Subject: Measuring buoy for lakes and reservoirs

Hello,

We run water monitoring for reservoir operators and fish farms. Their staff still take samples by boat once a week and miss most algal blooms. We need an anchored, solar-powered buoy that measures the water's spectrum from 400 to 1,000 nm, its temperature and its conductivity, and sends the results over 4G. One data set every 15 minutes is enough. It has to keep going for seven days without sun. We expect to sell 300 a year for at least five years.

It works in fresh water, from 0 to 35 °C, in full summer sun. The electronics must be IP68, tested at 1 m. If a boat holes the float, it must stay up so that we can recover it.

Two people carry it and launch it by hand, so 30 kg is the limit. It travels flat in our van: at most 1.5 m by 1.5 m in plan and 400 mm high. It will be set down on quays and gravel. Allow for 250 N from a single stone on whatever it meets underneath. Our moorings are 8 mm lines, and the buoy's fittings must take a pull of 500 N from any side, from nearly level to plumb.

One technician services it from a small boat with ordinary hand tools, without taking the float out of the water.

We aim at 2,000 euros a buoy for parts and assembly, with tooling spread over the first five years.

The buoys will be built by an instrument maker with machining, sheet metal, welding and printing in house. It has regular suppliers for every kind of plastics moulding, for castings, laminates, extrusions, rubber, coatings and circuit boards.

Regards,
Field equipment purchasing

## Design

**What the water and the crew ask for**

I take 1 W as the mean draw. A week without sun then needs 168 Wh. Each data set uses the lamp for 10 s at 5 W and two window heaters for 120 s at 1 W together. That is 170 J per 15 minutes, or 0.19 W, which leaves 0.8 W for the spectrometer, processor and modem.

The loads are 500 N on the mooring, 250 N from a stone, and 5 g on the panels in handling. I trim the buoy for 25 kg.

**A float that sits deep enough to measure**

The bottom should be flat, so that the buoy stands ashore, and the probes must stay above it. The draught therefore sets how deep they reach.

Three panels around a central instrument put their outer corners at √(477² + 170²) = 506 mm. A round float with a rim would need a radius of about 560 mm. Less the central well, that is 0.91 m² of waterplane, and 25 kg sinks it only 27 mm. Three lobes, one under each panel, leave about 0.6 m². The draught is then about 43 mm, and the probe tips are 32 mm under water. The lobes also put buoyancy far out, where it rights the buoy.

The hull is 230 mm deep, with a carrying loop of 28 mm bar at each lobe tip.

**Making a 1.3 m hull for 300 a year**

An injection mould this large can't be paid off over 1,500 hulls. Laminating costs hours on each one. Rotational moulding in polyethylene (HDPE) gives a closed 5 mm skin, with handles, panel pockets and well in one piece, from a mould in two halves. The plug and vent holes are cut afterwards.

The price is scatter of about 1 %, so no instrument seal may depend on the hull. Brackets get slots, and self-tapping inserts go into blind sockets. Three spin-welded sockets take screwed deck plugs for inspection and pumping. A membrane vent lets the warm air swell.

Through the plug holes goes 1.61 kg of foam at 32 g/l. That is 50 litres, twice what a holed hull needs.

**A dry pod that lifts out**

Instruments built into the hull would share its scatter, and cleaning their windows would mean lifting the float. I put everything delicate into a separate pod that hangs in a triangular seat, so it can't turn.

Three hangers of 3 mm stainless 316 reach into notches in the deck, where M5 screws clamp them to posts. With 250 N at the end of the guard under the probes, one hanger takes up to 144 N. At the neck, 144 N × 18 mm / 22.5 mm³ = 115 MPa, against a yield of about 205 MPa. At the screw's slot, with the bending shared by both clamped ends, it is 144 × 12.5 / 14.3 = 126 MPa.

The pod's tub, upper shell and round cap are ASA, which stands the sun. With the light shield and deck plug, that makes five injection moulds. They stay simple because side holes are drilled and the plug's thread is turned afterwards.

A 3 mm cord seals tub to shell, squeezed by a quarter, with fifteen screws some 50 mm apart. A relief valve opens at 0.3 bar. Over some 36,000 mm² that lifts the lid with 1.1 kN, or 72 N a screw. An aluminium collar joins shell and cap. It is turned, which needs no sixth mould.

**Looking at water without a wet window**

A submerged window fouls and wants a wiper. I keep both windows some 50 mm above the water and look down through air.

The detector looks straight down. The lamp stands 32 mm aside and leans 20°. After 55 mm of air the axes are 12 mm apart at the surface. Refraction steepens the beam to 15°, so they cross 45 mm under water. Surface glint comes back 20° off the detector's axis.

A halogen lamp covers the range, and a fibre leads to a bought miniature spectrometer. Both optical axes, both windows and both probes share one block of anodised aluminium, turned and milled, so their alignment doesn't depend on plastic.

Dew is the cost of a dry window. A 0.5 W foil on each glass, losing about 0.05 W/K, warms it by up to 10 K; this is an estimate.

A black tube shades the surface and guards the probes. It ends 12 mm above the hull's bottom.

Through the tube's open mouth a pointed stone could reach the probe tips. A strap of 4 mm stainless 316, 20 mm wide, therefore crosses it 3 mm below them. With 250 N in the middle of its 87 mm span, 250 × 87 / 4 / 53.3 mm³ = 102 MPa, half the yield, and it bends by 0.2 mm. Its ends are folded up outside the tube, each held by an M4 screw from inside. A stone under one end presses that screw on 4 × 3 mm of the tube's wall with 21 MPa, about half of what ASA bears. Both screws lie on one axis, so a stone at the strap's edge may turn it by 16° to 25°, until it rests on the tube's rim. It still clears the probes by about 0.9 mm, but must then be set straight, as it can shift the conductivity reading. This stays open: a second screw at each end would hold it. The lamp's axis passes 12 mm beside the strap, and a swab can take the same way.

**Sun, battery and leads**

Three bought panels of 340 mm square give 17 W each. The 2 A charger takes about 29 W of that, so a dark week is made good in some six hours of full sun. One panel alone would need ten. They lie level, in parallel behind diodes, so a shaded one doesn't stop the others.

Three lithium iron phosphate packs hold 3 × 6.5 Ah × 12.8 V = 250 Wh. They stand in the pod's corners.

The panel leads run in grooves in the deck to the left panel. One lead goes on to a plug in a niche of the pod. All have M12 plugs and spare length. The antennas sit under the plastic cap, above the panel frames. Power board, controller and lamp driver stand on a folded aluminium chassis.

**Mooring beside the view**

A line at the centre would cross the optics, so it leads from under one lobe, 450 mm out. An M10 eye bolt sits on a 5 mm plate of stainless 316 with three bolts, and a bought swivel rated at 2.7 kN, its eye 15 mm wide inside, takes the 8 mm line.

A level pull of 500 N across the eye can act at the foot of its ring, 59 mm below the hull's seat for the inserts. One bolt then sees 500 × 59 × 35 / 1,838 = 562 N, and at worst 586 N, with the pull 17° below level. Over the insert's thread, 18 mm across and 22 mm long, that is 0.5 MPa in the polyethylene, which yields at some 20 MPa. The plate sees 586 × 27 / 284 mm³ = 56 MPa at the nut's edge, against 205 MPa.

**Building and servicing**

The hull gets its inserts, sockets, foam, plugs and mooring. Each panel is plugged in, slid outward into two forks with its inner side raised, laid down and tied by a tab. The optical block is built and calibrated on the bench, then fitted to the tub. The light shield, its guard already on, goes over the probes. Chassis, boards and packs follow, and the lid closes the pod. The conductivity probe is calibrated last, with the guard on, as metal so close can shift its reading.

Afloat, the technician undoes three screws with a hex key, lifts out the pod (some 4.4 kg), unplugs it and swabs the windows. A panel comes off from above once the pod is out.

**Check against the brief**

- Plan size: met, 1,323 × 1,226 mm over the handles, of 1,500 each way.
- Height: met, about 310 of 400 mm over the service connector's tether.
- Mass: met by estimate, 22 to 25 of 30 kg; to be weighed. Each 0.6 kg moves the waterline by about 1 mm.
- Spectrum, 400 to 1,000 nm: met by lamp and spectrometer. The readings, taken in the hull's shadow, are to be tested.
- Temperature, conductivity, 4G, data every 15 minutes, and the 1 W mean: to be tested.
- Seven days without sun: met at 1 W with new packs, 200 hours against the 168 needed from 80 % of the charge. Their capacity at 0 °C and with age must be had from the maker; below 168 Wh they must be changed.
- Afloat when holed: met, 50 litres of foam for 25 kg.
- Mooring, 500 N: met in plate, insert thread and swivel. The hull skin around the inserts is to be tested. Missed in the eye bolt: DIN 580 allows no pull across its ring, so an eye rated for it must replace the bolt. At less than about 20° below level the line bears on the rim of its hollow and may chafe. Two 250 mm lengths of polyurethane hose, 10 mm in the bore, not in the model yet, are to come loose with each buoy to take that wear. The crew slips one over each side of the line's loop and ties the knot close behind them, so that they can't slide; their life is to be tested. A steep line at full pull draws the moored lobe under, so the line needs length.
- Stone, 250 N: met in the hangers and in the guard under the probes; the plastic bosses, the tube's rim, its wall at the guard's screws, and the hull's 5 mm bottom are to be tested.
- Service afloat: met for pod, panels and deck plugs; missed for the mooring fittings, which lie under the hull. Fittings within reach of the boat would need a new seat in the hull's side, so I ask the buyer: may these wait until the buoy is ashore? There is no wiper, so windows depend on regular swabbing.
- IP68 at 1 m: to be tested. The weak spot is creep. Hot plastic under pressure may leave the lid and collar seals only about half their squeeze. Whether that still seals must be worked out before release, or a thicker cord fitted in wider grooves, as it would overfill these.
- 0 to 35 °C, in full sun: to be tested. The charger stops below freezing.
- 2,000 euros: not costed; parts, assembly and tooling are still to be priced. Rotational moulding, simple moulds with drilled holes, folded brackets and bought panels, packs and fittings serve it.

design.py (build123d, millimetres) builds the pieces and their assembly, and ends with product, the parts list, where each made piece names the folder of its shop programs. Its other words: bodies: what moves as one, the first standing still; joins: how the copies of a body hold; joints: a tree, each at 0 in the pose drawn; after: joints that move first; holds_by: the pair that keeps a setting, or hand, or load; cables: drawn only; order: each copy with the way it comes from, and how far; show: about six seconds of the product at work; comes_out: pulls right out; slack: loose by nature, but captive; in_place: wound, tied or threaded where it sits; yearly: how many are made in a year; spec: the ratings, loads, sizes and flows of such a product. Part 1 of 3:

FILE: design.py
"""Three-lobed solar buoy with a spectral water-monitoring pod."""
import functools
import math

from build123d import *


LOBES = (180, 300, 60)  # left, front, back
CORNERS = (0, 120, 240)  # the pod's corners point at the waists

# ---- Hull: rotomoulded polyethylene
WALL, DRAFT = 5, 2
BOTTOM = 0  # ashore the buoy stands on its flat bottom; shield, probes and mooring lie above it
DECK, PARTING, WATERLINE = BOTTOM + 230, BOTTOM + 107, BOTTOM + 43
TOP_PLAN = (438, 212, 260, 0)  # lobe centre, lobe radius, waist radius, lean of the lobe's sides
RIDGE_PLAN = (431, 260, 515, 3)
BEVEL_W, BEVEL_H, RIDGE_H, SEAM_W, SEAM_H = 20, 10, 24, 2.4, 0.6
RINGS = [  # height, plan, inset, mitre of the wall (inward, upward)
    (BOTTOM, TOP_PLAN, BEVEL_W, (0.25, 1)),
    (BOTTOM + BEVEL_H, TOP_PLAN, 0, (0.75, 0.75)),
    (PARTING - RIDGE_H / 2, RIDGE_PLAN, 0.6, (0.95, 0.35)),
    (PARTING, RIDGE_PLAN, 0, (1.02, 0)),
    (PARTING + RIDGE_H / 2, RIDGE_PLAN, 0.6, (0.95, -0.3)),
    (DECK - BEVEL_H, TOP_PLAN, 0, (0.75, -0.75)),
    (DECK, TOP_PLAN, BEVEL_W, (0.25, -1))]
CREASE_R, BEVEL_R, RIDGE_R, EDGE_R, FOOT_R, SOFT_R = 10, 6, 8, 7, 6, 12
HANDLE_AT, HANDLE_R, HANDLE_BAR, HANDLE_ROOT = 660, 76, 28, 6
POCKET_IN, POCKET_OUT, POCKET_W, POCKET_R, POCKET_Z = 133, 485, 348, 8, DECK - 38
GROOVE_IN, GROOVE_OUT, GROOVE_R, ISLAND_R = 187, 220, 100, 14  # the corner grooves curve with the waists
NOTCH_W, NOSE_R = 22, 9  # the islands end in round noses, wide enough to be hollow
PAD_AT, PAD_L, PAD_W, PAD_R, PAD_Z = (335, 127), 220, 68, 22, DECK - 20  # pads under the panels' sides
SEAT_GAP, SEAT_STEP, LEDGE_Z = 3.5, 11, BOTTOM + 85
THROAT_R, THROAT_Z, WELL_R, WELL_Z = 81, BOTTOM + 70, 150, BOTTOM + 55
PLUG_AT, PLUG_RECESS, PLUG_SEAT, PLUG_SEAT_R, PLUG_HOLE = 565, 58, DECK - 9, 2.8, 48
MOOR_AT, MOOR_R, MOOR_Z, MOOR_SLOPE, MOOR_BOLT_R = 450, 85, BOTTOM + 70, 18, 35
BREATHER_AT, BREATHER_HOLE, BREATHER_D, BREATHER_H = 395, 20, 30, 8  # a vent under the back panel lets the hull's air swell in the sun
FLUTE_AT, FLUTE_L, FLUTE_W, FLUTE_R, FLUTE_Z = 270, 150, 90, 25, BOTTOM + 20
SCUPPER_AT, SCUPPER_D, FUNNEL_D, FUNNEL_SLOPE = 290, 28, 150, 8
FOAM_Z, FOAM_GAP, FOAM_SHY = LEDGE_Z, 0.4, 2.5  # the foam shrinks off the skin, and further off its tight corners
SMALL_INSERT, LARGE_INSERT, INSERT_COLLAR = (5, 10, 13), (10, 18, 22), 1.5  # thread, cutting thread, length
SMALL_SOCKET, LARGE_SOCKET, COLLAR_RIM = (8, 17, 3.5), (15, 30, 7), 2  # diameter, depth, radius of the floor

# ---- Deck fittings
STRIP_AT, STRIP_L, STRIP_W, STRIP_T, STRIP_R = 365, 140, 14, 0.5, 2
PLUG_D, PLUG_HEAD, PLUG_THREAD, PLUG_PITCH, PLUG_SKIRT, PLUG_BORE = 49, 4.5, 40, 3, 15, 31
PLUG_RELIEF_D, PLUG_RELIEF_W, PLUG_RELIEF_R = 36, 4.5, 1.5
DISH_D, DISH_DEPTH, BAR_L, BAR_W, BAR_RISE, BAR_DRAFT = 38, 5, 37, 4, 4, 3
PLUG_TURNS = (55, 55, 70)
GASKET_D, GASKET_BORE, GASKET_T = PLUG_D, 42.6, 2  # 40 Shore A, for finger force
STOP_D, STOP_H = 42, 1.65  # the plug's head seats on this rim of its socket, which sets the gasket's squeeze

# ---- Solar panels and their brackets
PANEL, PANEL_H, PANEL_IN = 340, 25, 137
FRAME_T, FRAME_LIP, FRAME_FLANGE, FRAME_MITRE, LAMINATE_T, PANEL_BED = 1.5, 9, 30, 0.4, 4, 1.2
STRIPS, CELL_PITCH, CELL_GAP, CELL_L, CELL_CORNER, CELL_T, BUSBARS = 18, 17, 2, 147, 11, 0.4, (37, 111)
JBOX, JBOX_AT, JBOX_PITCH = (44, 70, 17), -60, 20
M12_FROM, M12_NOSE, M12_PLUG = 5, 13, 44  # M12 connectors to IEC 61076-2-101: where the coupling begins, the socket's nose, the plug's length
BRACKET_T, BRACKET_Z, SHEET_CORNER = 2, POCKET_Z + INSERT_COLLAR, 2
BRACKET_SLOT = (9.5, 5.5)  # for M5, and the hull's 1 % of scatter
HOOK_AT, HOOK_W, HOOK_SPAN, HOOK_FOOT, HOOK_BOLT, HOOK_PLAY = 460, 30, 104, 80, 70, 0.8
STUD_Y, STUD_D, STUD_SHOULDER, STUD_HEAD, FORK_W, FORK_DEPTH = 32, 7, 5, (11, 2.7), 7.6, 24
TAB_AT, TAB_W, TAB_HEEL, TAB_RISER, TAB_TIP, TAB_BOLT = 125, 13, 9, 19, 43, 35
PANEL_TILT, PANEL_SLIDE = 4, 24

# ---- Pod: a tub, an upper shell, a collar and a round cap close one dry room
POD_PLAN = (82, 63, 600)  # corner centre, corner radius, side radius
SHELL, POD_DRAFT, RIB_DRAFT, POD_EDGE_R = 3, 1, 0.6, 1.5
POD_POST, POD_POST_STUD, POD_SCREW_L = 15, 10, 10
# Three steel hangers under the tub's flange reach into the deck's notches and carry the pod
HANGER_T, HANGER_W, HANGER_END, HANGER_SLOT, HANGER_HEAD, HANGER_BOLT, HANGER_R = 3, 15, 133, (8, 5.5), (14, 33), 10, 3
HANGER_Z = BRACKET_Z + BRACKET_T + POD_POST
TUB_Z, TUB_H, TUB_INSET, TUB_FLANGE, TUB_R = LEDGE_Z + 12, 133, 18, 3.3, 4
NICHE_BACK, NICHE_W, NICHE_H, NICHE_R, SOLAR_AT = 64, 50, 85, 5, (75.5, 9)
SEAL_INSET, SEAL_CORD, SEAL_GROOVE, SEAL_GLAND, LIP_T, LIP_H, TONGUE_T = 17.2, 3, 3.8, 2.25, 1.8, 4, 1.8
RIM_SCREW_INSET, RIM_SCREW_TURNS, BOSS_D = 8.7, (-7.45, -2.5, 2.5, 7.45), 8.6  # four screws a side and one at each corner, 51 apart
KEY_TURN, KEY_T, KEY_INSET, KEY_PLAY = 5, 1.5, 7.5, 0.8  # a rib in the lid passes a notch in the tub's flange; turned wrongly, the lid stays 16 mm up
GUSSET_PITCH, GUSSET_H, GUSSET_T = 13.2, 24, 1.7
PARTITION_AT, PARTITION_T, PARTITION_H = 75.3, 1.7, 40
PORT_Z, PORT_TURNS, PORT_HOLE = 108, (-4.8, 4.8), 12.2
LID_Z, LID_H = HANGER_Z + HANGER_T + 0.5, 47
LID_RINGS = [(0, 0.4), (24, 0), (36, -5), (LID_H, -14)]  # height, growth of the plan
LID_ROOM = [(0, -2.6), (23.4, -3), (34.4, -7.6), (LID_H - SHELL, -15.1)]
MOAT_D, MOAT_DEPTH, MOAT_STEP = 143, 4, 1.5
TURRET_D, TURRET_BORE, TURRET_SCREW_R = 137, 104, 57
# The turret screws hold the shell's flange on its seal; their pattern clocks cap and collar, so that the light pipes meet their indicators
TURRET_TURNS = (30, 65, 115, 150, 180, 215, 260, 300, 335)
COLLAR_Z, COLLAR_H, COLLAR_FLANGE, COLLAR_BORE = LID_Z + LID_H - MOAT_DEPTH, 16, 5, 124
SPIGOT_D, SPIGOT_H, SPIGOT_GROOVE_D, SPIGOT_GROOVE_W, SPIGOT_GROOVE_Z = 130.5, 8, 126.4, 4, 17.8
COLLAR_SEAL_R, COLLAR_GROOVE_W, COLLAR_GROOVE_DEPTH = 63.5, 4, 2.3
FACE_GROOVE_W, FACE_GROOVE_DEPTH, LEAD_IN = 2.7, 1.55, 0.5  # for a 2 mm cord
CAP_Z, CAP_SIDE, CAP_CROWN, CAP_LEAD_IN = COLLAR_Z + COLLAR_H, 13, 21, (2, 24)  # the lead-in's depth and angle
OVAL, OVAL_AT, OVAL_TURN, OVAL_LINE = (44, 27), (0, -9), 5, 1
SERVICE_AT, SERVICE_D, SERVICE_Z, SERVICE_HOLE = (0, 46), 34, 17.5, 20.3
LAMPS_AT, LAMPS_TURN, LAMPS_PITCH, PIPE_D, PIPE_L, PIPE_GAP = (-40, 27), 63, 6, 2.5, 40, 3.3
AERIAL_RIB_X, AERIAL_Z, GNSS_AT, LTE_AT = 9, 14, (0, 5), (0, -32)

# ---- Optics and probes
# on the surface they lie 12 mm apart, and its glint leaves at the lamp's angle.
LAMP_Y, VIEW_Y, LAMP_TILT = -10, 22, 20
BLOCK_D, BLOCK_H, BLOCK_FLANGE_D, BLOCK_FLANGE = 78, 29, 114, 8
BLOCK_GROOVE_D, BLOCK_GROOVE_Z, BLOCK_LEAD_IN = 75.3, 3, 1.2
BLOCK_SCREW_R, BLOCK_SINK, SHIELD_TURN, DOWEL_TURN, DOWEL_D, DOWEL_DEPTH = 51, (8.5, 3), 45, 67.5, 4, 6
WINDOW_D, WINDOW_T, WINDOW_SEAT, WINDOW_SEAL_R, WINDOW_GROOVE = 25, 3, 1, 11, 1.4
RING_THREAD, RING_THREAD_L, RING_NOSE, RING_BORE, RING_MOUTH, RING_SLOT = 30, 4.5, 28.6, 19, 24, (2, 1.5)
APERTURE, LENS_D, LENS_R, LENS_T = 14, 20, 13, 6.7
LENS_SEAT, LENS_POCKET, TUBE_SEAT, TUBE_SEAT_D = 8, 12.5, 24, 29  # along each axis, from the window's seat
TUBE_THREAD, TUBE_THREAD_L, TUBE_D, TUBE_BORE, TUBE_NOSE, TUBE_H, TUBE_TOP, TUBE_FLATS, TUBE_RELIEF = 24, 6.5, 28, 16, 22.6, 22, 7, 24, 2
TAP_LEAD = 3  # pitches that a blind thread is tapped beyond its mate
MONITOR_D, MONITOR_Z = 3, 13
HEATER_D, HEATER_BORE, HEATER_T, HEATER_ROOM = 17, 13, 0.25, (17.6, 3.5)  # a foil ring on each window's dry face, and its recess in the block
WIRE_HOLE, WIRE_SLOPE, RISER_D, RISER_AT = 2, 45, 3, 17.5  # its lead's way past the lens, plugged with black silicone
SMA_NOSE, SMA_PLUG = 10, 33  # the adapter's nose, and a plug's stiff length with its boot
SHIELD_D, SHIELD_T, SHIELD_FLANGE, SHIELD_Z = 86, 3, 4, BOTTOM + 12
SHIELD_TOP = TUB_Z - BLOCK_FLANGE
SHIELD_H = SHIELD_TOP - SHIELD_Z
GUARD_T, GUARD_W, GUARD_TOP, GUARD_BOLT = 4, 20, SHIELD_H - 16, SHIELD_H - 8  # the last two are depths, as in the shield
SHIELD_HOLES = [(14, 6, 3), (SHIELD_TOP - WATERLINE, 28, 6), (GUARD_BOLT, 4.5, 2)]  # depth, diameter, count: for air, across the waterline to let scum out, and for the guard's screws
FITTING_THREAD, PROBE_AT, PROBE_THREAD_L, PROBE_L = (12, 1.5), (27, -3), 14, SHIELD_H + 1  # the probes' tips lie 32 mm under water

# ---- Chassis, boards and battery
CHASSIS_Z, CHASSIS_H, CHASSIS_T, CHASSIS_SPAN, CHASSIS_W, CHASSIS_FOOT = TUB_Z + 17, 64, 2, 84, 80, 58
CHASSIS_SCREW, TONGUE_W, TONGUE_END, FIBRE_HOLE = (52, 22), 50, 68, 14
SHELF_Z = CHASSIS_Z + CHASSIS_H
SPECTROMETER, SPECTROMETER_AT, SPECTROMETER_AXIS, SPECTROMETER_HOLES = (40, 42, 27), (-17, -5), 12, (14, 15)
DESICCANT, DESICCANT_AT, DESICCANT_PAD = (10, 50, 154), 78.5, (8, 44, 6)  # against the wall, clear of chassis and boards: they lift straight out
BOARD_T, BOARD_HOLE, POST_XY, POSTS = 1.6, 3.2, 31, (40, 25, 6)
POWER_BOARD, POWER_Z = (84, 80), SHELF_Z + POSTS[0]
CONTROL_BOARD, CONTROL_CORNER, CONTROL_Z = 104, 24, POWER_Z + BOARD_T + POSTS[1]
LAMP_BOARD, LAMP_BOARD_Y, LAMP_POST_X, LAMP_BOARD_Z = (48, 30), 54, 19.5, SHELF_Z + POSTS[2]
PACK, PACK_AT = (35, 68, 150), 94.5
CUSHION, CUSHION_GAP, CRADLE_PLAY = (28, 60, 6), 4, 0.6
POWER_PLUGS = {  # middle of the mouth, and the way it faces
    "solar": (-42, 6, 180), "controller": (-42, -14, 180), "pack 1": (42, 0, 0), "pack 2": (-16, 40, 90),
    "pack 3": (-16, -40, 270), "switch": (16, -40, 270), "lamp": (16, 40, 90)}
CONTROL_PLUGS = {"power": (-52, -14, 180), "temperature": (52, 13, 0), "conductivity": (52, -13, 0),
                 "spectrometer": (0, -52, 270), "optics": (16, -52, 270), "lamp": (16, 52, 90)}
CONTROL_SOCKETS = {"service": (-4, 40), "gnss": (12, 24), "lte": (-14, -37)}
PLUG_DEPTH, PLUG_PIN_PITCH, OPTICS_PAIR_PITCH = 2.5, 2.5, 4
LAMP_SOCKETS = {"supply": (11, 10), "control": (0, 9.5), "lamp": (-11, 9.5)}

# ---- Mooring
MOOR_PLATE_T, MOOR_EDGE, MOOR_HOLE, MOOR_SPACER, MOOR_WASHER, EYE_SHANK = 5, 16, 10.6, 12, 2.2, 17
MOOR_PLATE_Z = MOOR_Z - INSERT_COLLAR - MOOR_SPACER - MOOR_PLATE_T
EYE_D, EYE_BAR, EYE_COLLAR = 45, 10, (25, 8)  # eye bolt DIN 580 M10
JAW_PIN, JAW_GAP, JAW_CHEEK, JAW_H, JAW_THROAT = 6, 12, 5, 13, 17  # a 6 mm jaw-and-eye swivel hangs in it, and lines up with the pull
SWIVEL_L, SWIVEL_BASE, SWIVEL_STUD, SWIVEL_HEAD, SWIVEL_BAR, SWIVEL_R, SWIVEL_PLAY = 66, 7, 7, (11, 3.5), 6, 10.5, 0.3
LINE_DIP = 15  # as the line leads out under the lobe

UP = (Align.CENTER, Align.CENTER, Align.MIN)
DOWN = (Align.CENTER, Align.CENTER, Align.MAX)
CUT = Mode.SUBTRACT
FLIP = Rot(180, 0, 0)


def polar(r, a, z=0):
    return Vector(r * math.cos(math.radians(a)), r * math.sin(math.radians(a)), z)


def tan(a):
    return math.tan(math.radians(a))


def corners_of(x, y):
    return [(x, y), (-x, y), (-x, -y), (x, -y)]


def at_level(shape, z):
    """The level edges at height z."""
    return [e for e in shape.edges() if all(abs((e @ t).Z - z) < 0.01 for t in (0, 0.3, 0.6))]


def turned(*points, rounds=()):
    """A solid of revolution from (radius, height) corners; rounds: (corner's index, radius)."""
    with BuildPart() as part:
        with BuildSketch(Plane.XZ) as half:
            Polygon(*points, align=None)
            for k, r in rounds:
                fillet(half.vertices().sort_by_distance(points[k])[0], r)
        revolve(axis=Axis.Z)
    return part.part


def post(d, z0, z1, slope=RIB_DRAFT):
    """A drafted boss or core pin: root at z0, diameter d at its tip z1."""
    return turned((0, z0), (d / 2 + abs(z1 - z0) * tan(slope), z0), (d / 2, z1), (0, z1))


def insert_pin(d, z0, z1):
    """The tapered hole for a slim heat-set insert, d across (its thread + 1). Its mouth lies at z0; beyond the insert it narrows."""
    way, taper = math.copysign(1, z1 - z0), tan(RIB_DRAFT)
    seat = min(abs(z1 - z0), 1.8 * d)
    mouth = d / 2 + 0.04
    floor = mouth - seat * taper
    deeper = [(floor - 0.2 - (abs(z1 - z0) - seat) * taper, z1)] if seat < abs(z1 - z0) else []
    return turned((0, z0), (mouth, z0), (floor, z0 + way * seat), *deeper, (0, z1))


def hexagon(flats, z0, z1):
    with BuildPart() as part:
        with BuildSketch(Plane.XY.offset(z0)):
            RegularPolygon(flats / 2, 6, major_radius=False)
        extrude(amount=z1 - z0)
    return part.part


def oblong(length, width, r, grow=0, z=0):
    with BuildSketch(Plane.XY.offset(z)) as plan:
        RectangleRounded(length + 2 * grow, width + 2 * grow, r + grow)
    return plan.sketch


def drafted(plan, grow, z0, z1, slope):
    """A solid from plan(grow, z0) to z1, narrowing by the draft."""
    return loft([plan(grow, z0), plan(grow - abs(z1 - z0) * tan(slope), z1)], ruled=True, mode=Mode.PRIVATE)


def rib(length, thickness, z0, z1):
    """A drafted rib along y: root at z0, those sizes at its tip z1."""
    rise = abs(z1 - z0)
    with BuildPart() as part:
        with BuildSketch(Plane.XY.offset(z0)):
            Rectangle(thickness + 2 * rise * tan(RIB_DRAFT), length + 2 * rise * tan(RIB_DRAFT))
        with BuildSketch(Plane.XY.offset(z1)):
            Rectangle(thickness, length)
        loft(ruled=True)
    return part.part


def folded(line, t, width):
    """Sheet of thickness t along a middle line of (x, z) corners, inside bend radius t."""
    with BuildPart() as part:
        with BuildSketch(Plane.XZ):
            with BuildLine():
                FilletPolyline(*line, radius=1.5 * t)
            trace(line_width=t)
        extrude(amount=width / 2, both=True)
    return part.part


def hat(foot, span, height, t, width):
    """Sheet folded to a hat section: its feet lie on z = 0 and end at x = foot, its top is span wide."""
    x = (span - t) / 2
    half = [(foot, t / 2), (x, t / 2), (x, height - t / 2)]
    return folded(half + [(-u, z) for u, z in reversed(half)], t, width)


# ======== Hull

def trefoil(z, plan, inset):
    centre, lobe_r, waist_r, lean = plan
    far = (centre * math.sin(math.radians(lean)) + lobe_r + waist_r) / math.cos(math.radians(30 - lean))
    lobe_r, waist_r = lobe_r - inset, waist_r + inset
    with BuildSketch(Plane.XY.offset(z)) as ring:
        with BuildLine():
            for a in LOBES:
                tip = ThreePointArc(*(polar(centre, a) + polar(lobe_r, a + t) for t in (lean - 90, 0, 90 - lean)))
                waist = ThreePointArc(*(polar(far, a + 60) - polar(waist_r, a + t) for t in (90 - lean, 60, 30 + lean)))
                Line(tip @ 1, waist @ 0)
                Line(waist @ 1, polar(centre, a + 120) + polar(lobe_r, a + 30 + lean))
        make_face()
    return ring.sketch


SIDE_BACK = math.sqrt((POD_PLAN[2] - POD_PLAN[1]) ** 2 - 0.75 * POD_PLAN[0] ** 2) - POD_PLAN[0] / 2
SIDE_SWEEP = math.degrees(math.asin(POD_PLAN[0] * math.sin(math.radians(60)) / (POD_PLAN[2] - POD_PLAN[1])))


def on_side(a, turn, grow):
    """A point on the pod's side that faces a."""
    return polar(POD_PLAN[2] + grow, a + turn) - polar(SIDE_BACK, a)


def pod_plan(grow, z=0):
    """The pod's rounded triangle."""
    centre, corner_r, _ = POD_PLAN
    with BuildSketch(Plane.XY.offset(z)) as plan:
        with BuildLine():
            for a in CORNERS:
                ThreePointArc(*(polar(centre, a) + polar(corner_r + grow, a + t) for t in (SIDE_SWEEP - 60, 0, 60 - SIDE_SWEEP)))
                ThreePointArc(*(on_side(a + 60, t, grow) for t in (-SIDE_SWEEP, 0, SIDE_SWEEP)))
        make_face()
    return plan.sketch


def groove_plan(grow):
    """A corner groove, on the +x side."""
    with BuildSketch() as plan:
        with Locations((GROOVE_OUT + grow, 0)):
            Rectangle(POCKET_IN, POCKET_IN, align=(Align.MAX, Align.CENTER))
        with Locations((GROOVE_IN + GROOVE_R, 0)):
            Circle(GROOVE_R + grow, mode=Mode.INTERSECT)
    return plan.sketch


def tray_plan(grow, z):
    """Panel pockets, corner grooves, middle notches and pod seat: one recess with three islands."""
    with BuildSketch(Plane.XY.offset(z)) as plan:
        with PolarLocations((POCKET_IN + POCKET_OUT) / 2, 3, LOBES[0]):
            Rectangle(POCKET_OUT - POCKET_IN + 2 * grow, POCKET_W + 2 * grow)
        add([Rot(0, 0, a) * groove_plan(grow) for a in CORNERS])
        with PolarLocations(POCKET_IN, 3, LOBES[0]):
            Rectangle(POCKET_IN / 2, NOTCH_W + 2 * grow)
        add(pod_plan(SEAT_GAP + grow))
        between = lambda near, far: [v for v in plan.vertices() if near < Vector(v).length < far]
        in_notch = lambda v: min(abs(Vector(v).rotate(Axis.Z, -a).Y) for a in LOBES) < NOTCH_W
        fillet([v for v in between(0, POCKET_IN + WALL) if in_notch(v)], NOSE_R - grow)
        fillet(between(GROOVE_IN - ISLAND_R, GROOVE_OUT - WALL), ISLAND_R - grow)
        fillet(between(GROOVE_OUT - WALL, POCKET_OUT), GROOVE_R - grow)
        fillet(between(POCKET_OUT, 2 * POCKET_OUT), POCKET_R + grow)
    return plan.sketch.face()


def tray(w):
    """The deck's recess with its pads, grown by w."""
    top = tray_plan(w + tan(DRAFT), DECK + 1)
    floor = tray_plan(w - (DECK - POCKET_Z + w) * tan(DRAFT), POCKET_Z - w)
    islands = lambda face: sorted(face.inner_wires(), key=lambda rim: rim.bounding_box().center().Y)
    with BuildPart() as pad:
        extrude(oblong(PAD_L, PAD_W, PAD_R, -w, POCKET_Z - w), amount=PAD_Z - POCKET_Z, taper=DRAFT)
        fillet(at_level(pad, PAD_Z - w), CREASE_R - w)
    with BuildPart() as part:
        loft([Face(top.outer_wire()), Face(floor.outer_wire())], ruled=True)
        for rims in zip(islands(top), islands(floor)):
            loft([Face(rim) for rim in rims], ruled=True, mode=CUT)
        add([Rot(0, 0, a) * Pos(PAD_AT[0], side * PAD_AT[1]) * pad.part for a in LOBES for side in (-1, 1)], mode=CUT)
        fillet(at_level(part, POCKET_Z - w), FOOT_R + w)
    return part.part


def well(w):
    """The pod's deep seat, the throat under its ledge, and the well that opens to the water."""
    lean = (LEDGE_Z - THROAT_Z) * tan(DRAFT)
    with BuildPart() as part:
        add(drafted(pod_plan, w - SEAT_STEP, POCKET_Z + 1, LEDGE_Z - w, DRAFT - 1))
        fillet(at_level(part, LEDGE_Z - w), FOOT_R - 1 + w)
        add(turned((0, BOTTOM - 1), (WELL_R + w, BOTTOM - 1), (WELL_R + w - 5, WELL_Z + w), (THROAT_R + w + lean, WELL_Z + w), (THROAT_R + w, THROAT_Z),
                   (THROAT_R + w + lean, LEDGE_Z + 1), (0, LEDGE_Z + 1), rounds=[(2, SOFT_R + w)]))
    return part.part


def bay(w):
    """The hollow under each lobe that takes a mooring."""
    foot = MOOR_R + w
    return turned((0, BOTTOM - 1), (foot, BOTTOM - 1), (foot - (MOOR_Z - BOTTOM + w) * tan(MOOR_SLOPE), MOOR_Z + w), (0, MOOR_Z + w), rounds=[(2, EDGE_R + w)])


def flute(w):
    """A trough that stiffens the bottom under each lobe."""
    with BuildPart() as part:
        extrude(oblong(FLUTE_L, FLUTE_W, FLUTE_R, w, BOTTOM - 1), amount=FLUTE_Z + w - BOTTOM + 1, taper=MOOR_SLOPE)
        fillet(at_level(part, FLUTE_Z + w), EDGE_R + w)
    return part.part


def scupper(w):
    """A funnel in each pocket's floor drains it under the lobe, away from the well; its tube ties the deck to the bottom."""
    r, top = SCUPPER_D / 2 + w, POCKET_Z - w
    neck, mouth = r + (top - PARTING) * tan(DRAFT), r + (PARTING - BOTTOM) * tan(DRAFT)
    rim = FUNNEL_D / 2
    return turned((0, BOTTOM), (mouth, BOTTOM), (r, PARTING), (neck, top - (rim - neck) * tan(FUNNEL_SLOPE)), (rim, top), (rim, top + 1), (0, top + 1),
                  rounds=[(3, CREASE_R - w)])


MOOR_BOLTS = [polar(MOOR_BOLT_R, a) for a in CORNERS]
HOOK_BOLTS = [(HOOK_AT, side * HOOK_BOLT) for side in (-1, 1)]
BREATHER = polar(BREATHER_AT, LOBES[2], POCKET_Z)


def insert_places():
    small = [Rot(0, 0, a) * Pos(x, y, POCKET_Z) for a in LOBES for x, y in [*HOOK_BOLTS, (TAB_AT, 0)]]
    large = [Rot(0, 0, LOBES[1]) * Pos(MOOR_AT + p.X, p.Y, MOOR_Z) * FLIP for p in MOOR_BOLTS]
    return small, large


def socket(d, depth, r, w, slope=0, build_up=0):
    """A blind round hollow below z = 0, grown by w; behind its mouth the powder may build up a fillet."""
    foot = d / 2 + w
    neck = foot + depth * tan(slope)
    mouth = [(neck, -w - build_up), (neck + build_up + 1, 1 - w)] if w and build_up else []
    return turned((0, -depth - w), (foot, -depth - w), *mouth, (neck, 0), (0, 0), rounds=[(1, r + w)])


def hull_lump(w):
    """The three lobes without their recesses, less a wall of w."""
    with BuildPart() as hull:
        rings = [trefoil(z + w * up, plan, inset + w * inward) for z, plan, inset, (inward, up) in RINGS]
        loft(rings[:3], ruled=True)
        loft(rings[2:5])
        loft(rings[4:], ruled=True)
        creases = lambda *ks: [e for k in ks for e in at_level(hull, rings[k].vertices()[0].Z)]
        fillet(creases(2, 4), RIDGE_R - w)
        if w != WALL:
            fillet(creases(0, 1), CREASE_R)
            fillet(creases(5, 6), BEVEL_R)
    return hull.part


@functools.cache
def hull_body(w):
    """The hull as a solid lump (w = 0), or the air inside it (w = WALL)."""
    small, large = insert_places()
    with BuildPart() as hull:
        add(hull_lump(w))
        with PolarLocations(HANDLE_AT, 3, LOBES[0]), Locations((0, 0, PARTING)):
            Torus(HANDLE_R, HANDLE_BAR / 2 - w, rotation=(0, 0, 180))
        bars = [f for f in hull.faces().filter_by(GeomType.TORUS) if abs(f.center().Z - PARTING) < 1]
        fillet([e for bar in bars for e in bar.edges() if e.geom_type != GeomType.CIRCLE], HANDLE_ROOT + w)

        if not w:  # the seam that the mould's parting leaves
            loft([trefoil(PARTING + k * SEAM_W / 2, RIDGE_PLAN, SEAM_H * (1.5 * abs(k) - 1)) for k in (-1, 0, 1)], ruled=True)

        add([tray(w), well(w), *(Rot(0, 0, a) * Pos(x, 0) * hollow for a in LOBES for x, hollow in ((MOOR_AT, bay(w)), (FLUTE_AT, flute(w))))], mode=CUT)

        # Rounded rims; the powder builds up a little in the tight ones
        flats = lambda z: [f for f in hull.faces().filter_by(Plane.XY) if abs(f.center().Z - z) < 0.01]
        rims = [e for f in flats(DECK - w) for rim in f.inner_wires() or [f.outer_wire()] for e in rim.edges()]
        rims += [e for z in (WELL_Z + w, LEDGE_Z - w) for e in at_level(hull, z) if e.geom_type == GeomType.CIRCLE and abs(e.radius - THROAT_R - w) < 2]
        fillet(rims, 2.15 if w else 5)
        fillet(min((rim for f in flats(POCKET_Z - w) for rim in f.inner_wires()), key=lambda rim: rim.bounding_box().center().length).edges(), 3 if w else 5)
        add([Pos(polar(SCUPPER_AT, a)) * scupper(w) for a in LOBES], mode=CUT)
        fillet([e for f in flats(BOTTOM + w) + flats(FLUTE_Z + w) for rim in f.inner_wires() for e in rim.edges()], SOFT_R - w)

        plug_seat = socket(PLUG_RECESS, DECK - PLUG_SEAT, PLUG_SEAT_R, w, DRAFT, 1.1)
        add([*(Pos(polar(PLUG_AT, a, DECK)) * plug_seat for a in LOBES),
             *(place * socket(*SMALL_SOCKET, w, build_up=1.4 if place.position.length > HOOK_AT else 0.7) for place in small),
             *(place * socket(*LARGE_SOCKET, w, build_up=0.7) for place in large)], mode=CUT)
        if not w:  # the tabs' inserts seat between the notches' floor fillets
            add([Pos(polar(TAB_AT, a, POCKET_Z)) * post(SMALL_INSERT[1] + 2 * COLLAR_RIM + 1, 0, FOOT_R, 0) for a in LOBES], mode=CUT)
    return hull.part


def make_hull():
    with BuildPart() as hull:
        add(hull_body(0))
        holes = [Pos(polar(PLUG_AT, a)) * turned((0, PAD_Z), (PLUG_HOLE / 2, PAD_Z), (PLUG_HOLE / 2, DECK), (0, DECK)) for a in LOBES]
        add([hull_body(WALL), *holes, Pos(BREATHER) * post(BREATHER_HOLE, 1, -2 * WALL, 0)], mode=CUT)
    return hull.part


def make_foam_core():
    """Closed-cell foam, poured through the deck plugs' holes with the hull level. It rises over the bottom, keys under the pod's ledge, and
    displaces twice the buoy's mass. All three plugs open on the hollow above it, to look in and to pump out"""
    w, near, shy = WALL + FOAM_GAP, WALL + 3 * FOAM_GAP, WALL + FOAM_SHY
    hollows = (MOOR_AT, bay(shy)), (FLUTE_AT, flute(near)), (SCUPPER_AT, scupper(shy))
    with BuildPart() as part:
        add(hull_lump(w))
        split(bisect_by=Plane.XY.offset(FOAM_Z), keep=Keep.BOTTOM)  # a level top
        add([well(near), post(2 * (THROAT_R + shy + FOAM_SHY), BOTTOM, FOAM_Z, 0)], mode=CUT)
        for x, hollow in hollows:
            add([Rot(0, 0, a) * Pos(x, 0) * hollow for a in LOBES], mode=CUT)
        fillet([e for f in part.faces().filter_by(Plane.XY) if f.center().Z < WELL_Z for rim in f.inner_wires() for e in rim.edges()], SOFT_R - w)
        add([place * socket(*LARGE_SOCKET, shy) for place in insert_places()[1]], mode=CUT)
    return part.part


def make_hull_insert(thread, d, length):
    """z = 0 bears on the hull."""
    rim = d / 2 + COLLAR_RIM
    return turned((thread / 2, -length), (d / 2 - 1.5, -length), (d / 2, 1.5 - length), (d / 2, 0), (rim, 0), (rim, INSERT_COLLAR), (thread / 2, INSERT_COLLAR))


def make_vent_boss():
    """Spin-weld boss, M12 x 1.5, which lifts the vent off the pocket's floor; z = 0 is its weld face."""
    bore, neck, rim = FITTING_THREAD[0] / 2, BREATHER_HOLE / 2 - 0.2, BREATHER_D / 2
    return turned((bore, -WALL), (neck - 0.5, -WALL), (neck, 0.5 - WALL), (neck, 0), (rim, 0), (rim, BREATHER_H), (bore, BREATHER_H), rounds=[(5, 2)])


def make_reflective_strip():
    with BuildPart() as part:
        extrude(oblong(STRIP_L, STRIP_W, STRIP_R), amount=STRIP_T)
    return part.part


GASKET_Z = DECK - PLUG_HEAD - STOP_H


def make_plug_socket():
    """Spin-weld socket, M40 x 3; z = 0 is its weld face."""
    top, seat, rim, neck = DECK - PLUG_SEAT - 0.3, GASKET_Z - PLUG_SEAT, PLUG_RECESS / 2 - 0.3, PLUG_HOLE / 2 - 0.2
    return turned((PLUG_THREAD / 2, -12), (neck - 1, -12), (neck, -11), (neck, 0), (rim, 0), (rim, top), (PLUG_D / 2 + 1, top), (PLUG_D / 2 + 1, seat),
                  (STOP_D / 2, seat), (STOP_D / 2, seat + STOP_H), (PLUG_THREAD / 2, seat + STOP_H), rounds=[(4, PLUG_SEAT_R - 0.2), (5, 1), (6, 0.8)])


def make_plug_gasket():
    with BuildPart() as part:
        Cylinder(GASKET_D / 2, GASKET_T, align=UP)
        Cylinder(GASKET_BORE / 2, GASKET_T, align=UP, mode=CUT)
    return part.part


DISH_R = (DISH_D ** 2 / 4 + DISH_DEPTH ** 2) / (2 * DISH_DEPTH)
BAR_R = (BAR_L ** 2 / 4 + BAR_RISE ** 2) / (2 * BAR_RISE)


def deck_plug_blank(skirt_d):
    """The moulding: a dished head with its arched finger bar on a hollow skirt; z = 0 is the head's rim."""
    end, dish, flank = -PLUG_HEAD - PLUG_SKIRT, (0, 0, DISH_R - DISH_DEPTH), BAR_W / 2 + BAR_R * tan(BAR_DRAFT)
    with BuildPart() as hollow:
        add(post(PLUG_BORE - 0.3, end, -PLUG_HEAD))
        with Locations(dish):
            Sphere(DISH_R + SHELL, mode=CUT)
    with BuildPart() as bar:
        add(Pos(0, 0, BAR_RISE - BAR_R) * Rot(0, 90, 0) * turned((0, -flank), (BAR_R, -BAR_W / 2), (BAR_R, BAR_W / 2), (0, flank), rounds=[(1, 1), (2, 1)]))
        with Locations(dish):
            Sphere(DISH_R + SHELL / 2, mode=Mode.INTERSECT)
    with BuildPart() as part:
        add(turned((0, end), (skirt_d / 2, end), (skirt_d / 2 + (skirt_d - PLUG_THREAD) / 3, -PLUG_HEAD), (PLUG_D / 2, -PLUG_HEAD), (PLUG_D / 2 - 0.1, 0), (0, 0), rounds=[(4, 0.8)]))
        with Locations(dish):
            Sphere(DISH_R, mode=CUT)
        add(bar.part)
        add(hollow.part, mode=CUT)
    return part.part


def make_deck_plug():
    r, root, end, neck = PLUG_THREAD / 2, PLUG_RELIEF_D / 2, -PLUG_HEAD - PLUG_SKIRT, -PLUG_HEAD - PLUG_RELIEF_W
    with BuildPart() as part:
        add(deck_plug_blank(PLUG_THREAD))
        add(turned((root, neck), (PLUG_D, neck), (PLUG_D, -PLUG_HEAD), (root, -PLUG_HEAD), rounds=[(0, PLUG_RELIEF_R), (3, PLUG_RELIEF_R)]), mode=CUT)
        add(turned((root, end), (r + 1, end), (r + 1, end + r + 1 - root)), mode=CUT)
    return part.part


# ======== Solar panel (bought; z = 0 is the frame's underside, +x points outward)

GLASS_Z, LAMINATE = PANEL_H - 1.2, PANEL - 2 * (FRAME_T + PANEL_BED)
PANEL_AT = PANEL_IN + PANEL / 2
TAB_NUT, STUD_NUTS = (TAB_AT + TAB_BOLT - PANEL_AT, 0), [(HOOK_AT - PANEL_AT, side * STUD_Y) for side in (-1, 1)]


def make_panel_frame():
    with BuildPart() as part:
        Box(PANEL, PANEL, PANEL_H, align=UP)
        chamfer(part.edges().group_by(Axis.Z)[-1], 0.5)
        ledge = GLASS_Z - LAMINATE_T - PANEL_BED
        for inset, z0, z1 in ((FRAME_FLANGE, 0, FRAME_T), (FRAME_T, FRAME_T, ledge - 1), (FRAME_LIP, ledge - 1, PANEL_H), (FRAME_T, ledge, GLASS_Z)):
            with Locations((0, 0, z0)):
                Box(PANEL - 2 * inset, PANEL - 2 * inset, z1 - z0, align=UP, mode=CUT)
        with Locations([Pos(0, 0, PANEL_H) * Rot(0, 0, a) for a in (45, 135)]):  # the mitres' seams
            Box(2 * PANEL, FRAME_MITRE, FRAME_MITRE, align=DOWN, mode=CUT)
        for places, d in (([TAB_NUT], 4), (STUD_NUTS, 5)):  # rivet nuts, set by the panel's maker
            with Locations(places):
                Cylinder(d / 2 + 2, 8, align=UP)
                Cylinder(d / 2, 8, align=UP, mode=CUT)
    return part.part


@functools.cache
def make_panel_cells():
    """Two strings of 18 strips, cut from four wafers, on their ribbons."""
    wafer_x, wafer_y = STRIPS / 2 * CELL_PITCH, CELL_L + 3
    with BuildPart() as part:
        with BuildSketch(Plane.XY.offset(GLASS_Z)) as cells:
            with GridLocations(wafer_x, wafer_y, 2, 2):
                Rectangle(wafer_x - CELL_GAP, CELL_L)
            chamfer(cells.vertices(), CELL_CORNER)
            with GridLocations(CELL_PITCH, 0, STRIPS - 1, 1):
                Rectangle(CELL_GAP, PANEL, mode=CUT)
            with Locations([(0, side * y) for y in BUSBARS for side in (-1, 1)]):
                Rectangle(PANEL, CELL_GAP * 0.7, mode=CUT)
        extrude(amount=-CELL_T)
        with Locations((0, 0, GLASS_Z - CELL_T)):
            Box(2 * wafer_x - CELL_GAP, 2 * wafer_y - 3, CELL_T, align=DOWN)
    return part.part


def make_panel_laminate():
    with BuildPart() as part:
        with Locations((0, 0, GLASS_Z)):
            Box(LAMINATE, LAMINATE, LAMINATE_T, align=DOWN)
        add(make_panel_cells(), mode=CUT)
    return part.part


def make_panel_bed():
    """The silicone that beds the laminate in the frame's groove"""
    with BuildPart() as part, Locations((0, 0, GLASS_Z - LAMINATE_T)):
        Box(PANEL - 2 * FRAME_T, PANEL - 2 * FRAME_T, PANEL_BED, align=DOWN)
        Box(PANEL - 2 * FRAME_LIP, PANEL - 2 * FRAME_LIP, PANEL_BED, align=DOWN, mode=CUT)
    return part.part


JBOX_Z = GLASS_Z - LAMINATE_T - JBOX[2] / 2
JBOX_FACE = JBOX_AT + JBOX[0] / 2
JBOX_SOCKETS = {k: Pos(JBOX_FACE, k * JBOX_PITCH, JBOX_Z) * Rot(0, 90, 0) for k in (-1, 0, 1)}


def make_junction_box():
    """Its three sealed M12 sockets lie in parallel, behind the blocking diode."""
    with BuildPart() as part:
        with Locations((JBOX_AT, 0, JBOX_Z)):
            Box(*JBOX)
        fillet(part.edges().filter_by(Axis.Z), 4)
        with Locations(*JBOX_SOCKETS.values()):
            Cylinder(7.5, M12_FROM - 1, align=UP)
            Cylinder(6, M12_NOSE, align=UP)
    return part.part


HOOK_H = PAD_Z - STUD_SHOULDER + HOOK_PLAY + BRACKET_T - BRACKET_Z
TAB_H = PAD_Z - BRACKET_Z


def hook_plan(stretch=0):
    """Seen from above, or in the flat, where each foot lies further out by stretch."""
    with BuildSketch() as plan:
        Rectangle(2 * (HOOK_FOOT + stretch), HOOK_W)
        with GridLocations(2 * STUD_Y, 0, 2, 1), Locations((0, HOOK_W / 2)):
            SlotOverall(2 * FORK_DEPTH, FORK_W, rotation=90, mode=CUT)
        fillet([v for v in plan.vertices() if abs(v.Y) > HOOK_W / 2 - 0.1], SHEET_CORNER)
        with GridLocations(2 * (HOOK_BOLT + stretch), 0, 2, 1):
            SlotOverall(*BRACKET_SLOT, mode=CUT)
    return plan.sketch


def make_panel_hook():
    """A bridge with two forks, open toward the pod (+y). The panel goes in with its inner side raised, and its studs run 15 mm into them."""
    with BuildPart() as part:
        add(hat(HOOK_FOOT, HOOK_SPAN, HOOK_H, BRACKET_T, HOOK_W))
        extrude(hook_plan(), amount=HOOK_H, mode=Mode.INTERSECT)
    return part.part


def make_panel_stud():
    """Shoulder screw DIN 923 M5; z = 0 is the shoulder."""
    head_r, under, top = STUD_HEAD[0] / 2, -STUD_SHOULDER, -STUD_SHOULDER - STUD_HEAD[1]
    with BuildPart() as part:
        add(turned((0, 7), (2.5, 7), (2.5, 0), (STUD_D / 2, 0), (STUD_D / 2, under), (head_r, under), (head_r, top), (0, top), rounds=[(6, 0.8)]))
        with Locations((0, 0, top)):
            Box(2 * head_r, 1.2, 1.3, align=UP, mode=CUT)
    return part.part


def tab_plan(stretch=0):
    """Seen from above, or in the flat, where the tip lies further out by stretch."""
    with BuildSketch() as plan:
        with Locations(((TAB_TIP + stretch - TAB_HEEL) / 2, 0)):
            RectangleRounded(TAB_HEEL + TAB_TIP + stretch, TAB_W, SHEET_CORNER)
        SlotOverall(*BRACKET_SLOT, mode=CUT)
        with Locations((TAB_BOLT + stretch, 0)):
            Circle(2.25, mode=CUT)
    return plan.sketch


def make_panel_tab():
    """Ties the frame's inner side down."""
    t, x = BRACKET_T, TAB_RISER + BRACKET_T / 2
    with BuildPart() as part:
        add(folded([(-TAB_HEEL, t / 2), (x, t / 2), (x, TAB_H - t / 2), (TAB_TIP, TAB_H - t / 2)], t, TAB_W))
        extrude(tab_plan(), amount=TAB_H, mode=Mode.INTERSECT)
    return part.part


# ======== Pod housing

RIM_SCREWS = [*((a + t, on_side(a, t, -RIM_SCREW_INSET)) for a in LOBES for t in RIM_SCREW_TURNS),
              *((a, polar(POD_PLAN[0] + POD_PLAN[1] - RIM_SCREW_INSET, a)) for a in CORNERS)]  # the way outward, and the place
HANGER_AT, HANGER_SEAT = on_side(0, 0, -RIM_SCREW_INSET).X, HANGER_Z + HANGER_T - TUB_Z
HANGER_SCREWS = [(a, Vector(HANGER_AT, side * HANGER_BOLT).rotate(Axis.Z, a)) for a in LOBES for side in (-1, 1)]
KEY = Pos(on_side(LOBES[0], KEY_TURN, 0)) * Rot(0, 0, LOBES[0] + KEY_TURN + 90)  # on the pod's outline; y points inward
BLOCK_SCREWS = [polar(BLOCK_SCREW_R, a) for a in range(0, 360, 90)]
TURRET_SCREWS = [polar(TURRET_SCREW_R, a) for a in TURRET_TURNS]
DOWEL = polar(BLOCK_SCREW_R, DOWEL_TURN)
PORT_INSET = TUB_INSET + (TUB_H - SHELL - PORT_Z) * tan(POD_DRAFT)
PORTS = [Pos(on_side(a, t, -PORT_INSET)) * Pos(0, 0, PORT_Z) * Rot(0, 0, a + t) * Rot(0, 90 + POD_DRAFT, 0) for a, t in zip(LOBES[1:], PORT_TURNS)]  # switch, relief valve
SOLAR_PORT = Rot(0, 0, LOBES[0]) * Pos(*SOLAR_AT, NICHE_H) * FLIP


def band(inset, thickness, z0, z1):
    """A drafted rib that follows the pod's plan: root at z0, that thickness at its tip z1."""
    half = thickness / 2 + abs(z1 - z0) * tan(RIB_DRAFT)
    return drafted(pod_plan, half - inset, z0, z1, RIB_DRAFT) - drafted(pod_plan, -half - inset, z0, z1, -RIB_DRAFT)


def gusset():
    """Ties the flange to the wall beside a rim screw; the origin lies in the flange's underside, +x points outward."""
    outer, inner = RIM_SCREW_INSET - TUB_FLANGE - 1, RIM_SCREW_INSET - TUB_INSET - SHELL / 2
    with BuildPart() as part:
        with BuildSketch(Plane.XY.offset(0.5)), Locations(((outer + inner) / 2, 0)):
            Rectangle(outer - inner, GUSSET_T + 2 * GUSSET_H * tan(RIB_DRAFT))
        with BuildSketch(Plane.XY.offset(-GUSSET_H)), Locations((inner, 0)):
            Rectangle(1, GUSSET_T)
        loft(ruled=True)
    return part.part


def hanger_boss():
    """Reaches from the flange down to a hanger, with a rib to the wall; the origin lies under the floor, +x points outward."""
    gap = TUB_INSET - RIM_SCREW_INSET
    with BuildPart() as part:
        add(post(BOSS_D, TUB_H - 1, HANGER_SEAT))
        add(Pos(-gap / 2 - 2, 0) * Rot(0, 0, 90) * rib(gap - 2, GUSSET_T, TUB_H - 1, HANGER_SEAT + 0.5))
    return part.part


def desiccant_cradle():
    """Three ribs which, with the wall, make a pocket for a cassette; +x points outward."""
    x, y = (size / 2 + CRADLE_PLAY + PARTITION_T / 2 for size in DESICCANT[:2])
    with BuildPart() as part, Locations((DESICCANT_AT, 0)):
        add(Pos(-x, 0) * rib(2 * y, PARTITION_T, SHELL, SHELL + PARTITION_H))
        add([Pos(-x / 2, side * y) * Rot(0, 0, 90) * rib(x + PARTITION_T, PARTITION_T, SHELL, SHELL + PARTITION_H) for side in (-1, 1)])
    return part.part


def niche(w):
    """A recess in the tub's left side, open downward, in which the solar plug hangs; grown by w."""
    plan = functools.partial(oblong, NICHE_W, NICHE_W, NICHE_R)
    return Rot(0, 0, LOBES[0]) * Pos(NICHE_BACK + NICHE_W / 2, 0) * drafted(plan, w + NICHE_H * tan(POD_DRAFT), -1, NICHE_H + w, POD_DRAFT)

@functools.cache
def tub_moulding():
    """z = 0 is the floor's underside."""
    under = TUB_H - SHELL
    with BuildPart() as room:
        add(drafted(pod_plan, -TUB_INSET - SHELL + (SHELL + LIP_H) * tan(POD_DRAFT), TUB_H + LIP_H, SHELL, POD_DRAFT))
        chamfer(at_level(room, SHELL), 1.2)
        # A cradle in each corner: a partition and three short ribs round the battery pack
        stay = rib(20, PARTITION_T, SHELL, SHELL + PARTITION_H)
        cradle = [Pos(PARTITION_AT, 0) * rib(2 * TUB_H, PARTITION_T, SHELL, SHELL + PARTITION_H),
                  *(Pos(PACK_AT, 0) * Rot(0, 0, turn) * Pos(0, size / 2 + CRADLE_PLAY + 10) * stay for turn, size in ((0, PACK[1]), (180, PACK[1]), (270, PACK[0])))]
        add([niche(SHELL), *(Rot(0, 0, a) * piece for a in CORNERS for piece in cradle), *(Rot(0, 0, a) * desiccant_cradle() for a in LOBES[1:])], mode=CUT)
    with BuildPart() as part:
        add(drafted(pod_plan, -TUB_INSET, under, 0, POD_DRAFT))
        fillet(at_level(part, 0), TUB_R)
        add(drafted(pod_plan, -TUB_FLANGE, TUB_H, under, POD_DRAFT))
        add(drafted(pod_plan, SEAL_GROOVE / 2 + LIP_T - SEAL_INSET, TUB_H, TUB_H + LIP_H, POD_DRAFT))
        add([room.part, niche(0), band(SEAL_INSET, SEAL_GROOVE, TUB_H + LIP_H, TUB_H)], mode=CUT)
        chassis = [Pos(p) for p in corners_of(*CHASSIS_SCREW)]
        add([Pos(p.X, p.Y, under) * Rot(0, 0, a) * Pos(0, side * GUSSET_PITCH / 2) * gusset() for a, p in RIM_SCREWS for side in (-1, 1)])
        add([Pos(p) * Rot(0, 0, a) * hanger_boss() for a, p in HANGER_SCREWS])
        add([post(BLOCK_D + 4.4, 1, 9), Pos(DOWEL) * post(8, 1, 9), *(Pos(p) * post(BOSS_D, 1, 13) for p in BLOCK_SCREWS),
             *(p * post(BOSS_D, 1, CHASSIS_Z - TUB_Z) for p in chassis)])
        add([post(BLOCK_D + 0.3, 9, BLOCK_LEAD_IN), post(BLOCK_D + 0.3, 0, BLOCK_LEAD_IN, 25), Pos(DOWEL) * post(DOWEL_D + 0.3, 0, 6.5, 0),
             *(Pos(p) * insert_pin(5, 0, 10.5) for p in BLOCK_SCREWS), *(p * insert_pin(5, CHASSIS_Z - TUB_Z, SHELL) for p in chassis),
             SOLAR_PORT * post(PORT_HOLE, 0, -SHELL, 0), *(Pos(p) * post(4.5, under, TUB_H, 0) for _, p in RIM_SCREWS),
             *(Pos(p) * insert_pin(5, HANGER_SEAT, under - 1) for _, p in HANGER_SCREWS),
             KEY * rib(2 * (KEY_INSET + KEY_PLAY), KEY_T + 2 * KEY_PLAY, under, TUB_H)], mode=CUT)
    return part.part


def make_pod_tub():
    with BuildPart() as part:
        add(tub_moulding())
        with Locations(PORTS):
            Cylinder(PORT_HOLE / 2, 3 * SHELL, mode=CUT)
    return part.part


RIM_Z = TUB_Z + TUB_H - LID_Z  # where the tub's flange meets the upper shell's bosses


def lid_body(rings, w):
    with BuildPart() as part:
        loft([pod_plan(grow, z) for z, grow in rings], ruled=True)
        fillet(at_level(part, rings[2][0]), 50 - w)
        fillet(at_level(part, rings[1][0]) + at_level(part, rings[3][0]), max(POD_EDGE_R - w, 1))
    return part.part


def hanger_plan():
    with BuildSketch() as plan:
        with Locations((HANGER_AT, 0)):
            Rectangle(*HANGER_HEAD)
            Rectangle(HANGER_END - HANGER_AT, HANGER_W, align=(Align.MIN, Align.CENTER))
        fillet(plan.vertices(), HANGER_R)
        with Locations([(HANGER_AT, side * HANGER_BOLT) for side in (-1, 1)]):
            Circle(2.25, mode=CUT)
        with Locations((TAB_AT, 0)):
            SlotOverall(*HANGER_SLOT, mode=CUT)
    return plan.sketch


def make_pod_hanger():
    """Screwed under the tub, it passes below the lid's skirt and is clamped on a post, steel on steel; the origin lies on the pod's axis."""
    with BuildPart() as part:
        extrude(hanger_plan(), amount=HANGER_T)
    return part.part


@functools.cache
def make_pod_shell():
    """z = 0 is the skirt's lower edge."""
    moat, reach = LID_H - MOAT_DEPTH, SEAL_INSET - RIM_SCREW_INSET
    with BuildPart() as room:
        add(lid_body(LID_ROOM, SHELL))
        add([band(SEAL_INSET, TONGUE_T, LID_H, RIM_Z + SEAL_GLAND), post(MOAT_D + 2, LID_H, moat - SHELL, 25), KEY * rib(2 * KEY_INSET, KEY_T, LID_H, 0)], mode=CUT)
        for a, p in RIM_SCREWS:
            # each boss is webbed to the skirt and, above the tub's lip, to the tongue, which it holds down on the cord
            add([Pos(p) * Rot(0, 0, a + 90) * piece for piece in (
                post(BOSS_D, LID_H, RIM_Z), Pos(0, -7) * rib(8, LIP_T, LID_H, RIM_Z + 1), Pos(0, reach / 2) * rib(reach, LIP_T, LID_H, RIM_Z + LIP_H + 0.5))], mode=CUT)
    with BuildPart() as part:
        add(lid_body(LID_RINGS, 0))
        add(room.part, mode=CUT)
        pilot, step = TURRET_D / 2 + 0.2, moat + MOAT_STEP
        add(turned((0, 0), (TURRET_BORE / 2, 0), (TURRET_BORE / 2, moat), (pilot, moat), (pilot, step), (MOAT_D / 2 - 0.2, step), (MOAT_D / 2, LID_H), (0, LID_H)), mode=CUT)
        add([*(Pos(p) * post(4.5, moat - SHELL, moat, 0) for p in TURRET_SCREWS),
             *(Pos(p) * insert_pin(5, RIM_Z, RIM_Z + 18) for _, p in RIM_SCREWS)], mode=CUT)
    return part.part


def face_groove(r, z, depth, width=FACE_GROOVE_W):
    return turned(*((r + side * width / 2, h) for side, h in ((-1, z), (1, z), (1, z + depth), (-1, z + depth))))


def side_groove(root_d, z, width):
    """A groove round a spigot, from z upward."""
    return turned((root_d / 2, z), (root_d, z), (root_d, z + width), (root_d / 2, z + width))


def collar_outline():
    """(radius, height) from the spigot's mouth down to the underside."""
    r, s, top = TURRET_D / 2, SPIGOT_D / 2, COLLAR_H + SPIGOT_H
    return [(s - 0.5, top), (s, top - 1.4), (s, COLLAR_H), (r - 0.6, COLLAR_H), (r, COLLAR_H - 0.6), (r, 0.5), (r - 0.5, 0)]


def make_turret_collar():
    top = COLLAR_H + SPIGOT_H
    with BuildPart() as part:
        add(turned(*collar_outline(), (TURRET_BORE / 2, 0), (TURRET_BORE / 2, COLLAR_FLANGE), (COLLAR_BORE / 2, COLLAR_FLANGE), (COLLAR_BORE / 2, top)))
        add(side_groove(SPIGOT_GROOVE_D, SPIGOT_GROOVE_Z, SPIGOT_GROOVE_W), mode=CUT)
        add(face_groove(COLLAR_SEAL_R, 0, COLLAR_GROOVE_DEPTH, COLLAR_GROOVE_W), mode=CUT)
        with Locations(TURRET_SCREWS):
            Cylinder(2.25, COLLAR_FLANGE, align=UP, mode=CUT)
    return part.part


INDICATORS = [Vector(LAMPS_AT) + polar((k - 1.5) * LAMPS_PITCH, LAMPS_TURN) for k in range(4)]
CAP_BOSS_Z = COLLAR_FLANGE - COLLAR_H


def dome(w, lower=0):
    """The cap's outside less w, its crown sunk by lower."""
    r, sink = TURRET_D / 2 - w, w + lower
    with BuildPart() as part:
        with BuildSketch(Plane.XZ) as half:
            with BuildLine():
                crown = TangentArc((0, CAP_CROWN - sink), (r - CAP_SIDE * tan(RIB_DRAFT), CAP_SIDE - sink + w / 4), tangent=(1, 0))
                Polyline(crown @ 1, (r, 0), (0, 0), crown @ 0)
            make_face()
            fillet(half.vertices().sort_by_distance(crown @ 1)[0], 1.5)
        revolve(axis=Axis.Z)
    return part.part


@functools.cache
def make_round_cap():
    """z = 0 is the rim."""
    at = Pos(SERVICE_AT)
    with BuildPart() as line:
        for grow, mode in ((OVAL_LINE, Mode.ADD), (0, CUT)):
            with BuildSketch(Plane.XY.offset(CAP_SIDE)), Locations(OVAL_AT):
                Ellipse(OVAL[0] + grow, OVAL[1] + grow, OVAL_TURN)
            extrude(amount=CAP_SIDE, mode=mode)
        add(dome(0, 0.4), mode=CUT)
    with BuildPart() as room:
        add(dome(SHELL))
        add([at * post(SERVICE_D - 4.5, 0, SERVICE_Z - 4), post(TURRET_D - 2 * SHELL - 0.2, 0, *CAP_LEAD_IN)])
        add([at * post(SERVICE_D + 4, CAP_CROWN, SERVICE_Z - 4), *(Pos(p) * post(BOSS_D, CAP_CROWN, CAP_BOSS_Z, 0.8) for p in TURRET_SCREWS),
             *(Pos(side * AERIAL_RIB_X, -12) * rib(66, LIP_T, CAP_CROWN, AERIAL_Z) for side in (-1, 1))], mode=CUT)
    with BuildPart() as part:
        add(dome(0))
        add(at * post(SERVICE_D, CAP_SIDE, SERVICE_Z, 3))
        add([room.part, line.part, at * post(SERVICE_D, CAP_CROWN, SERVICE_Z, 3)], mode=CUT)
        add([Pos(p) * post(BOSS_D, 0, CAP_BOSS_Z, 0.8) for p in TURRET_SCREWS])
        add([at * post(SERVICE_HOLE, CAP_SIDE, CAP_CROWN), *(Pos(p) * insert_pin(5, CAP_BOSS_Z, CAP_SIDE - 1) for p in TURRET_SCREWS),
             *(Pos(p) * post(PIPE_D + 0.1, CAP_SIDE - 2, CAP_CROWN, 0) for p in INDICATORS)], mode=CUT)
    return part.part


def make_rim_seal():
    with BuildPart() as part:
        path = pod_plan(-SEAL_INSET).wire()
        with BuildSketch(Plane(path @ 0, z_dir=path % 0)):
            Circle(SEAL_CORD / 2)
        sweep(path=path)
    return part.part


# ======== Optics

WINDOWS = [Vector(0, LAMP_Y), Vector(0, VIEW_Y)]
AXES = [Pos(0, LAMP_Y, WINDOW_SEAT) * Rot(LAMP_TILT, 0, 0), Pos(0, VIEW_Y, WINDOW_SEAT)]  # lamp, detector
PROBES = [Vector(side * PROBE_AT[0], PROBE_AT[1]) for side in (1, -1)]  # temperature, conductivity
SHIELD_SCREWS = [p.rotate(Axis.Z, SHIELD_TURN) for p in BLOCK_SCREWS]
LENS_TOP = LENS_SEAT - LENS_R + math.sqrt(LENS_R ** 2 - APERTURE ** 2 / 4) + LENS_T
TUBE_TIP = round(LENS_TOP + 1.2 - TUBE_SEAT, 2)
RING_H = BLOCK_FLANGE + WINDOW_SEAT
RING_RECESS = WINDOW_T + 0.15
RING_TAP, TUBE_TAP, PROBE_TAP = RING_THREAD_L + TAP_LEAD, TUBE_THREAD_L + TAP_LEAD, PROBE_THREAD_L + TAP_LEAD * FITTING_THREAD[1]

WIRE_WAY = Vector(0, 0, 1).rotate(Axis.Y, 90 - WIRE_SLOPE)
WIRE_MOUTHS = [p + Vector(HEATER_ROOM[0] / 2, 0, WINDOW_SEAT + HEATER_ROOM[1]) for p in WINDOWS]  # in the corner of each heater's recess
WIRE_L = (RISER_AT - HEATER_ROOM[0] / 2) / WIRE_WAY.X
RISERS = [p + WIRE_WAY * WIRE_L for p in WIRE_MOUTHS]  # where each slanted hole meets its upright one


def block_outline():
    """(radius, height) from the top down to the underside."""
    r, f = BLOCK_D / 2, BLOCK_FLANGE_D / 2
    return [(r - 1, BLOCK_H), (r, BLOCK_H - 1), (r, 0), (f - 0.5, 0), (f, -0.5), (f, 0.5 - BLOCK_FLANGE), (f - 0.5, -BLOCK_FLANGE)]


def stepped(z, *steps):
    """A bore that begins at z; steps: (diameter, where it ends)."""
    starts = [z, *(end for _, end in steps)]
    return turned((0, z), *((d / 2, h) for (d, end), start in zip(steps, starts) for h in (start, end)), (0, starts[-1]))
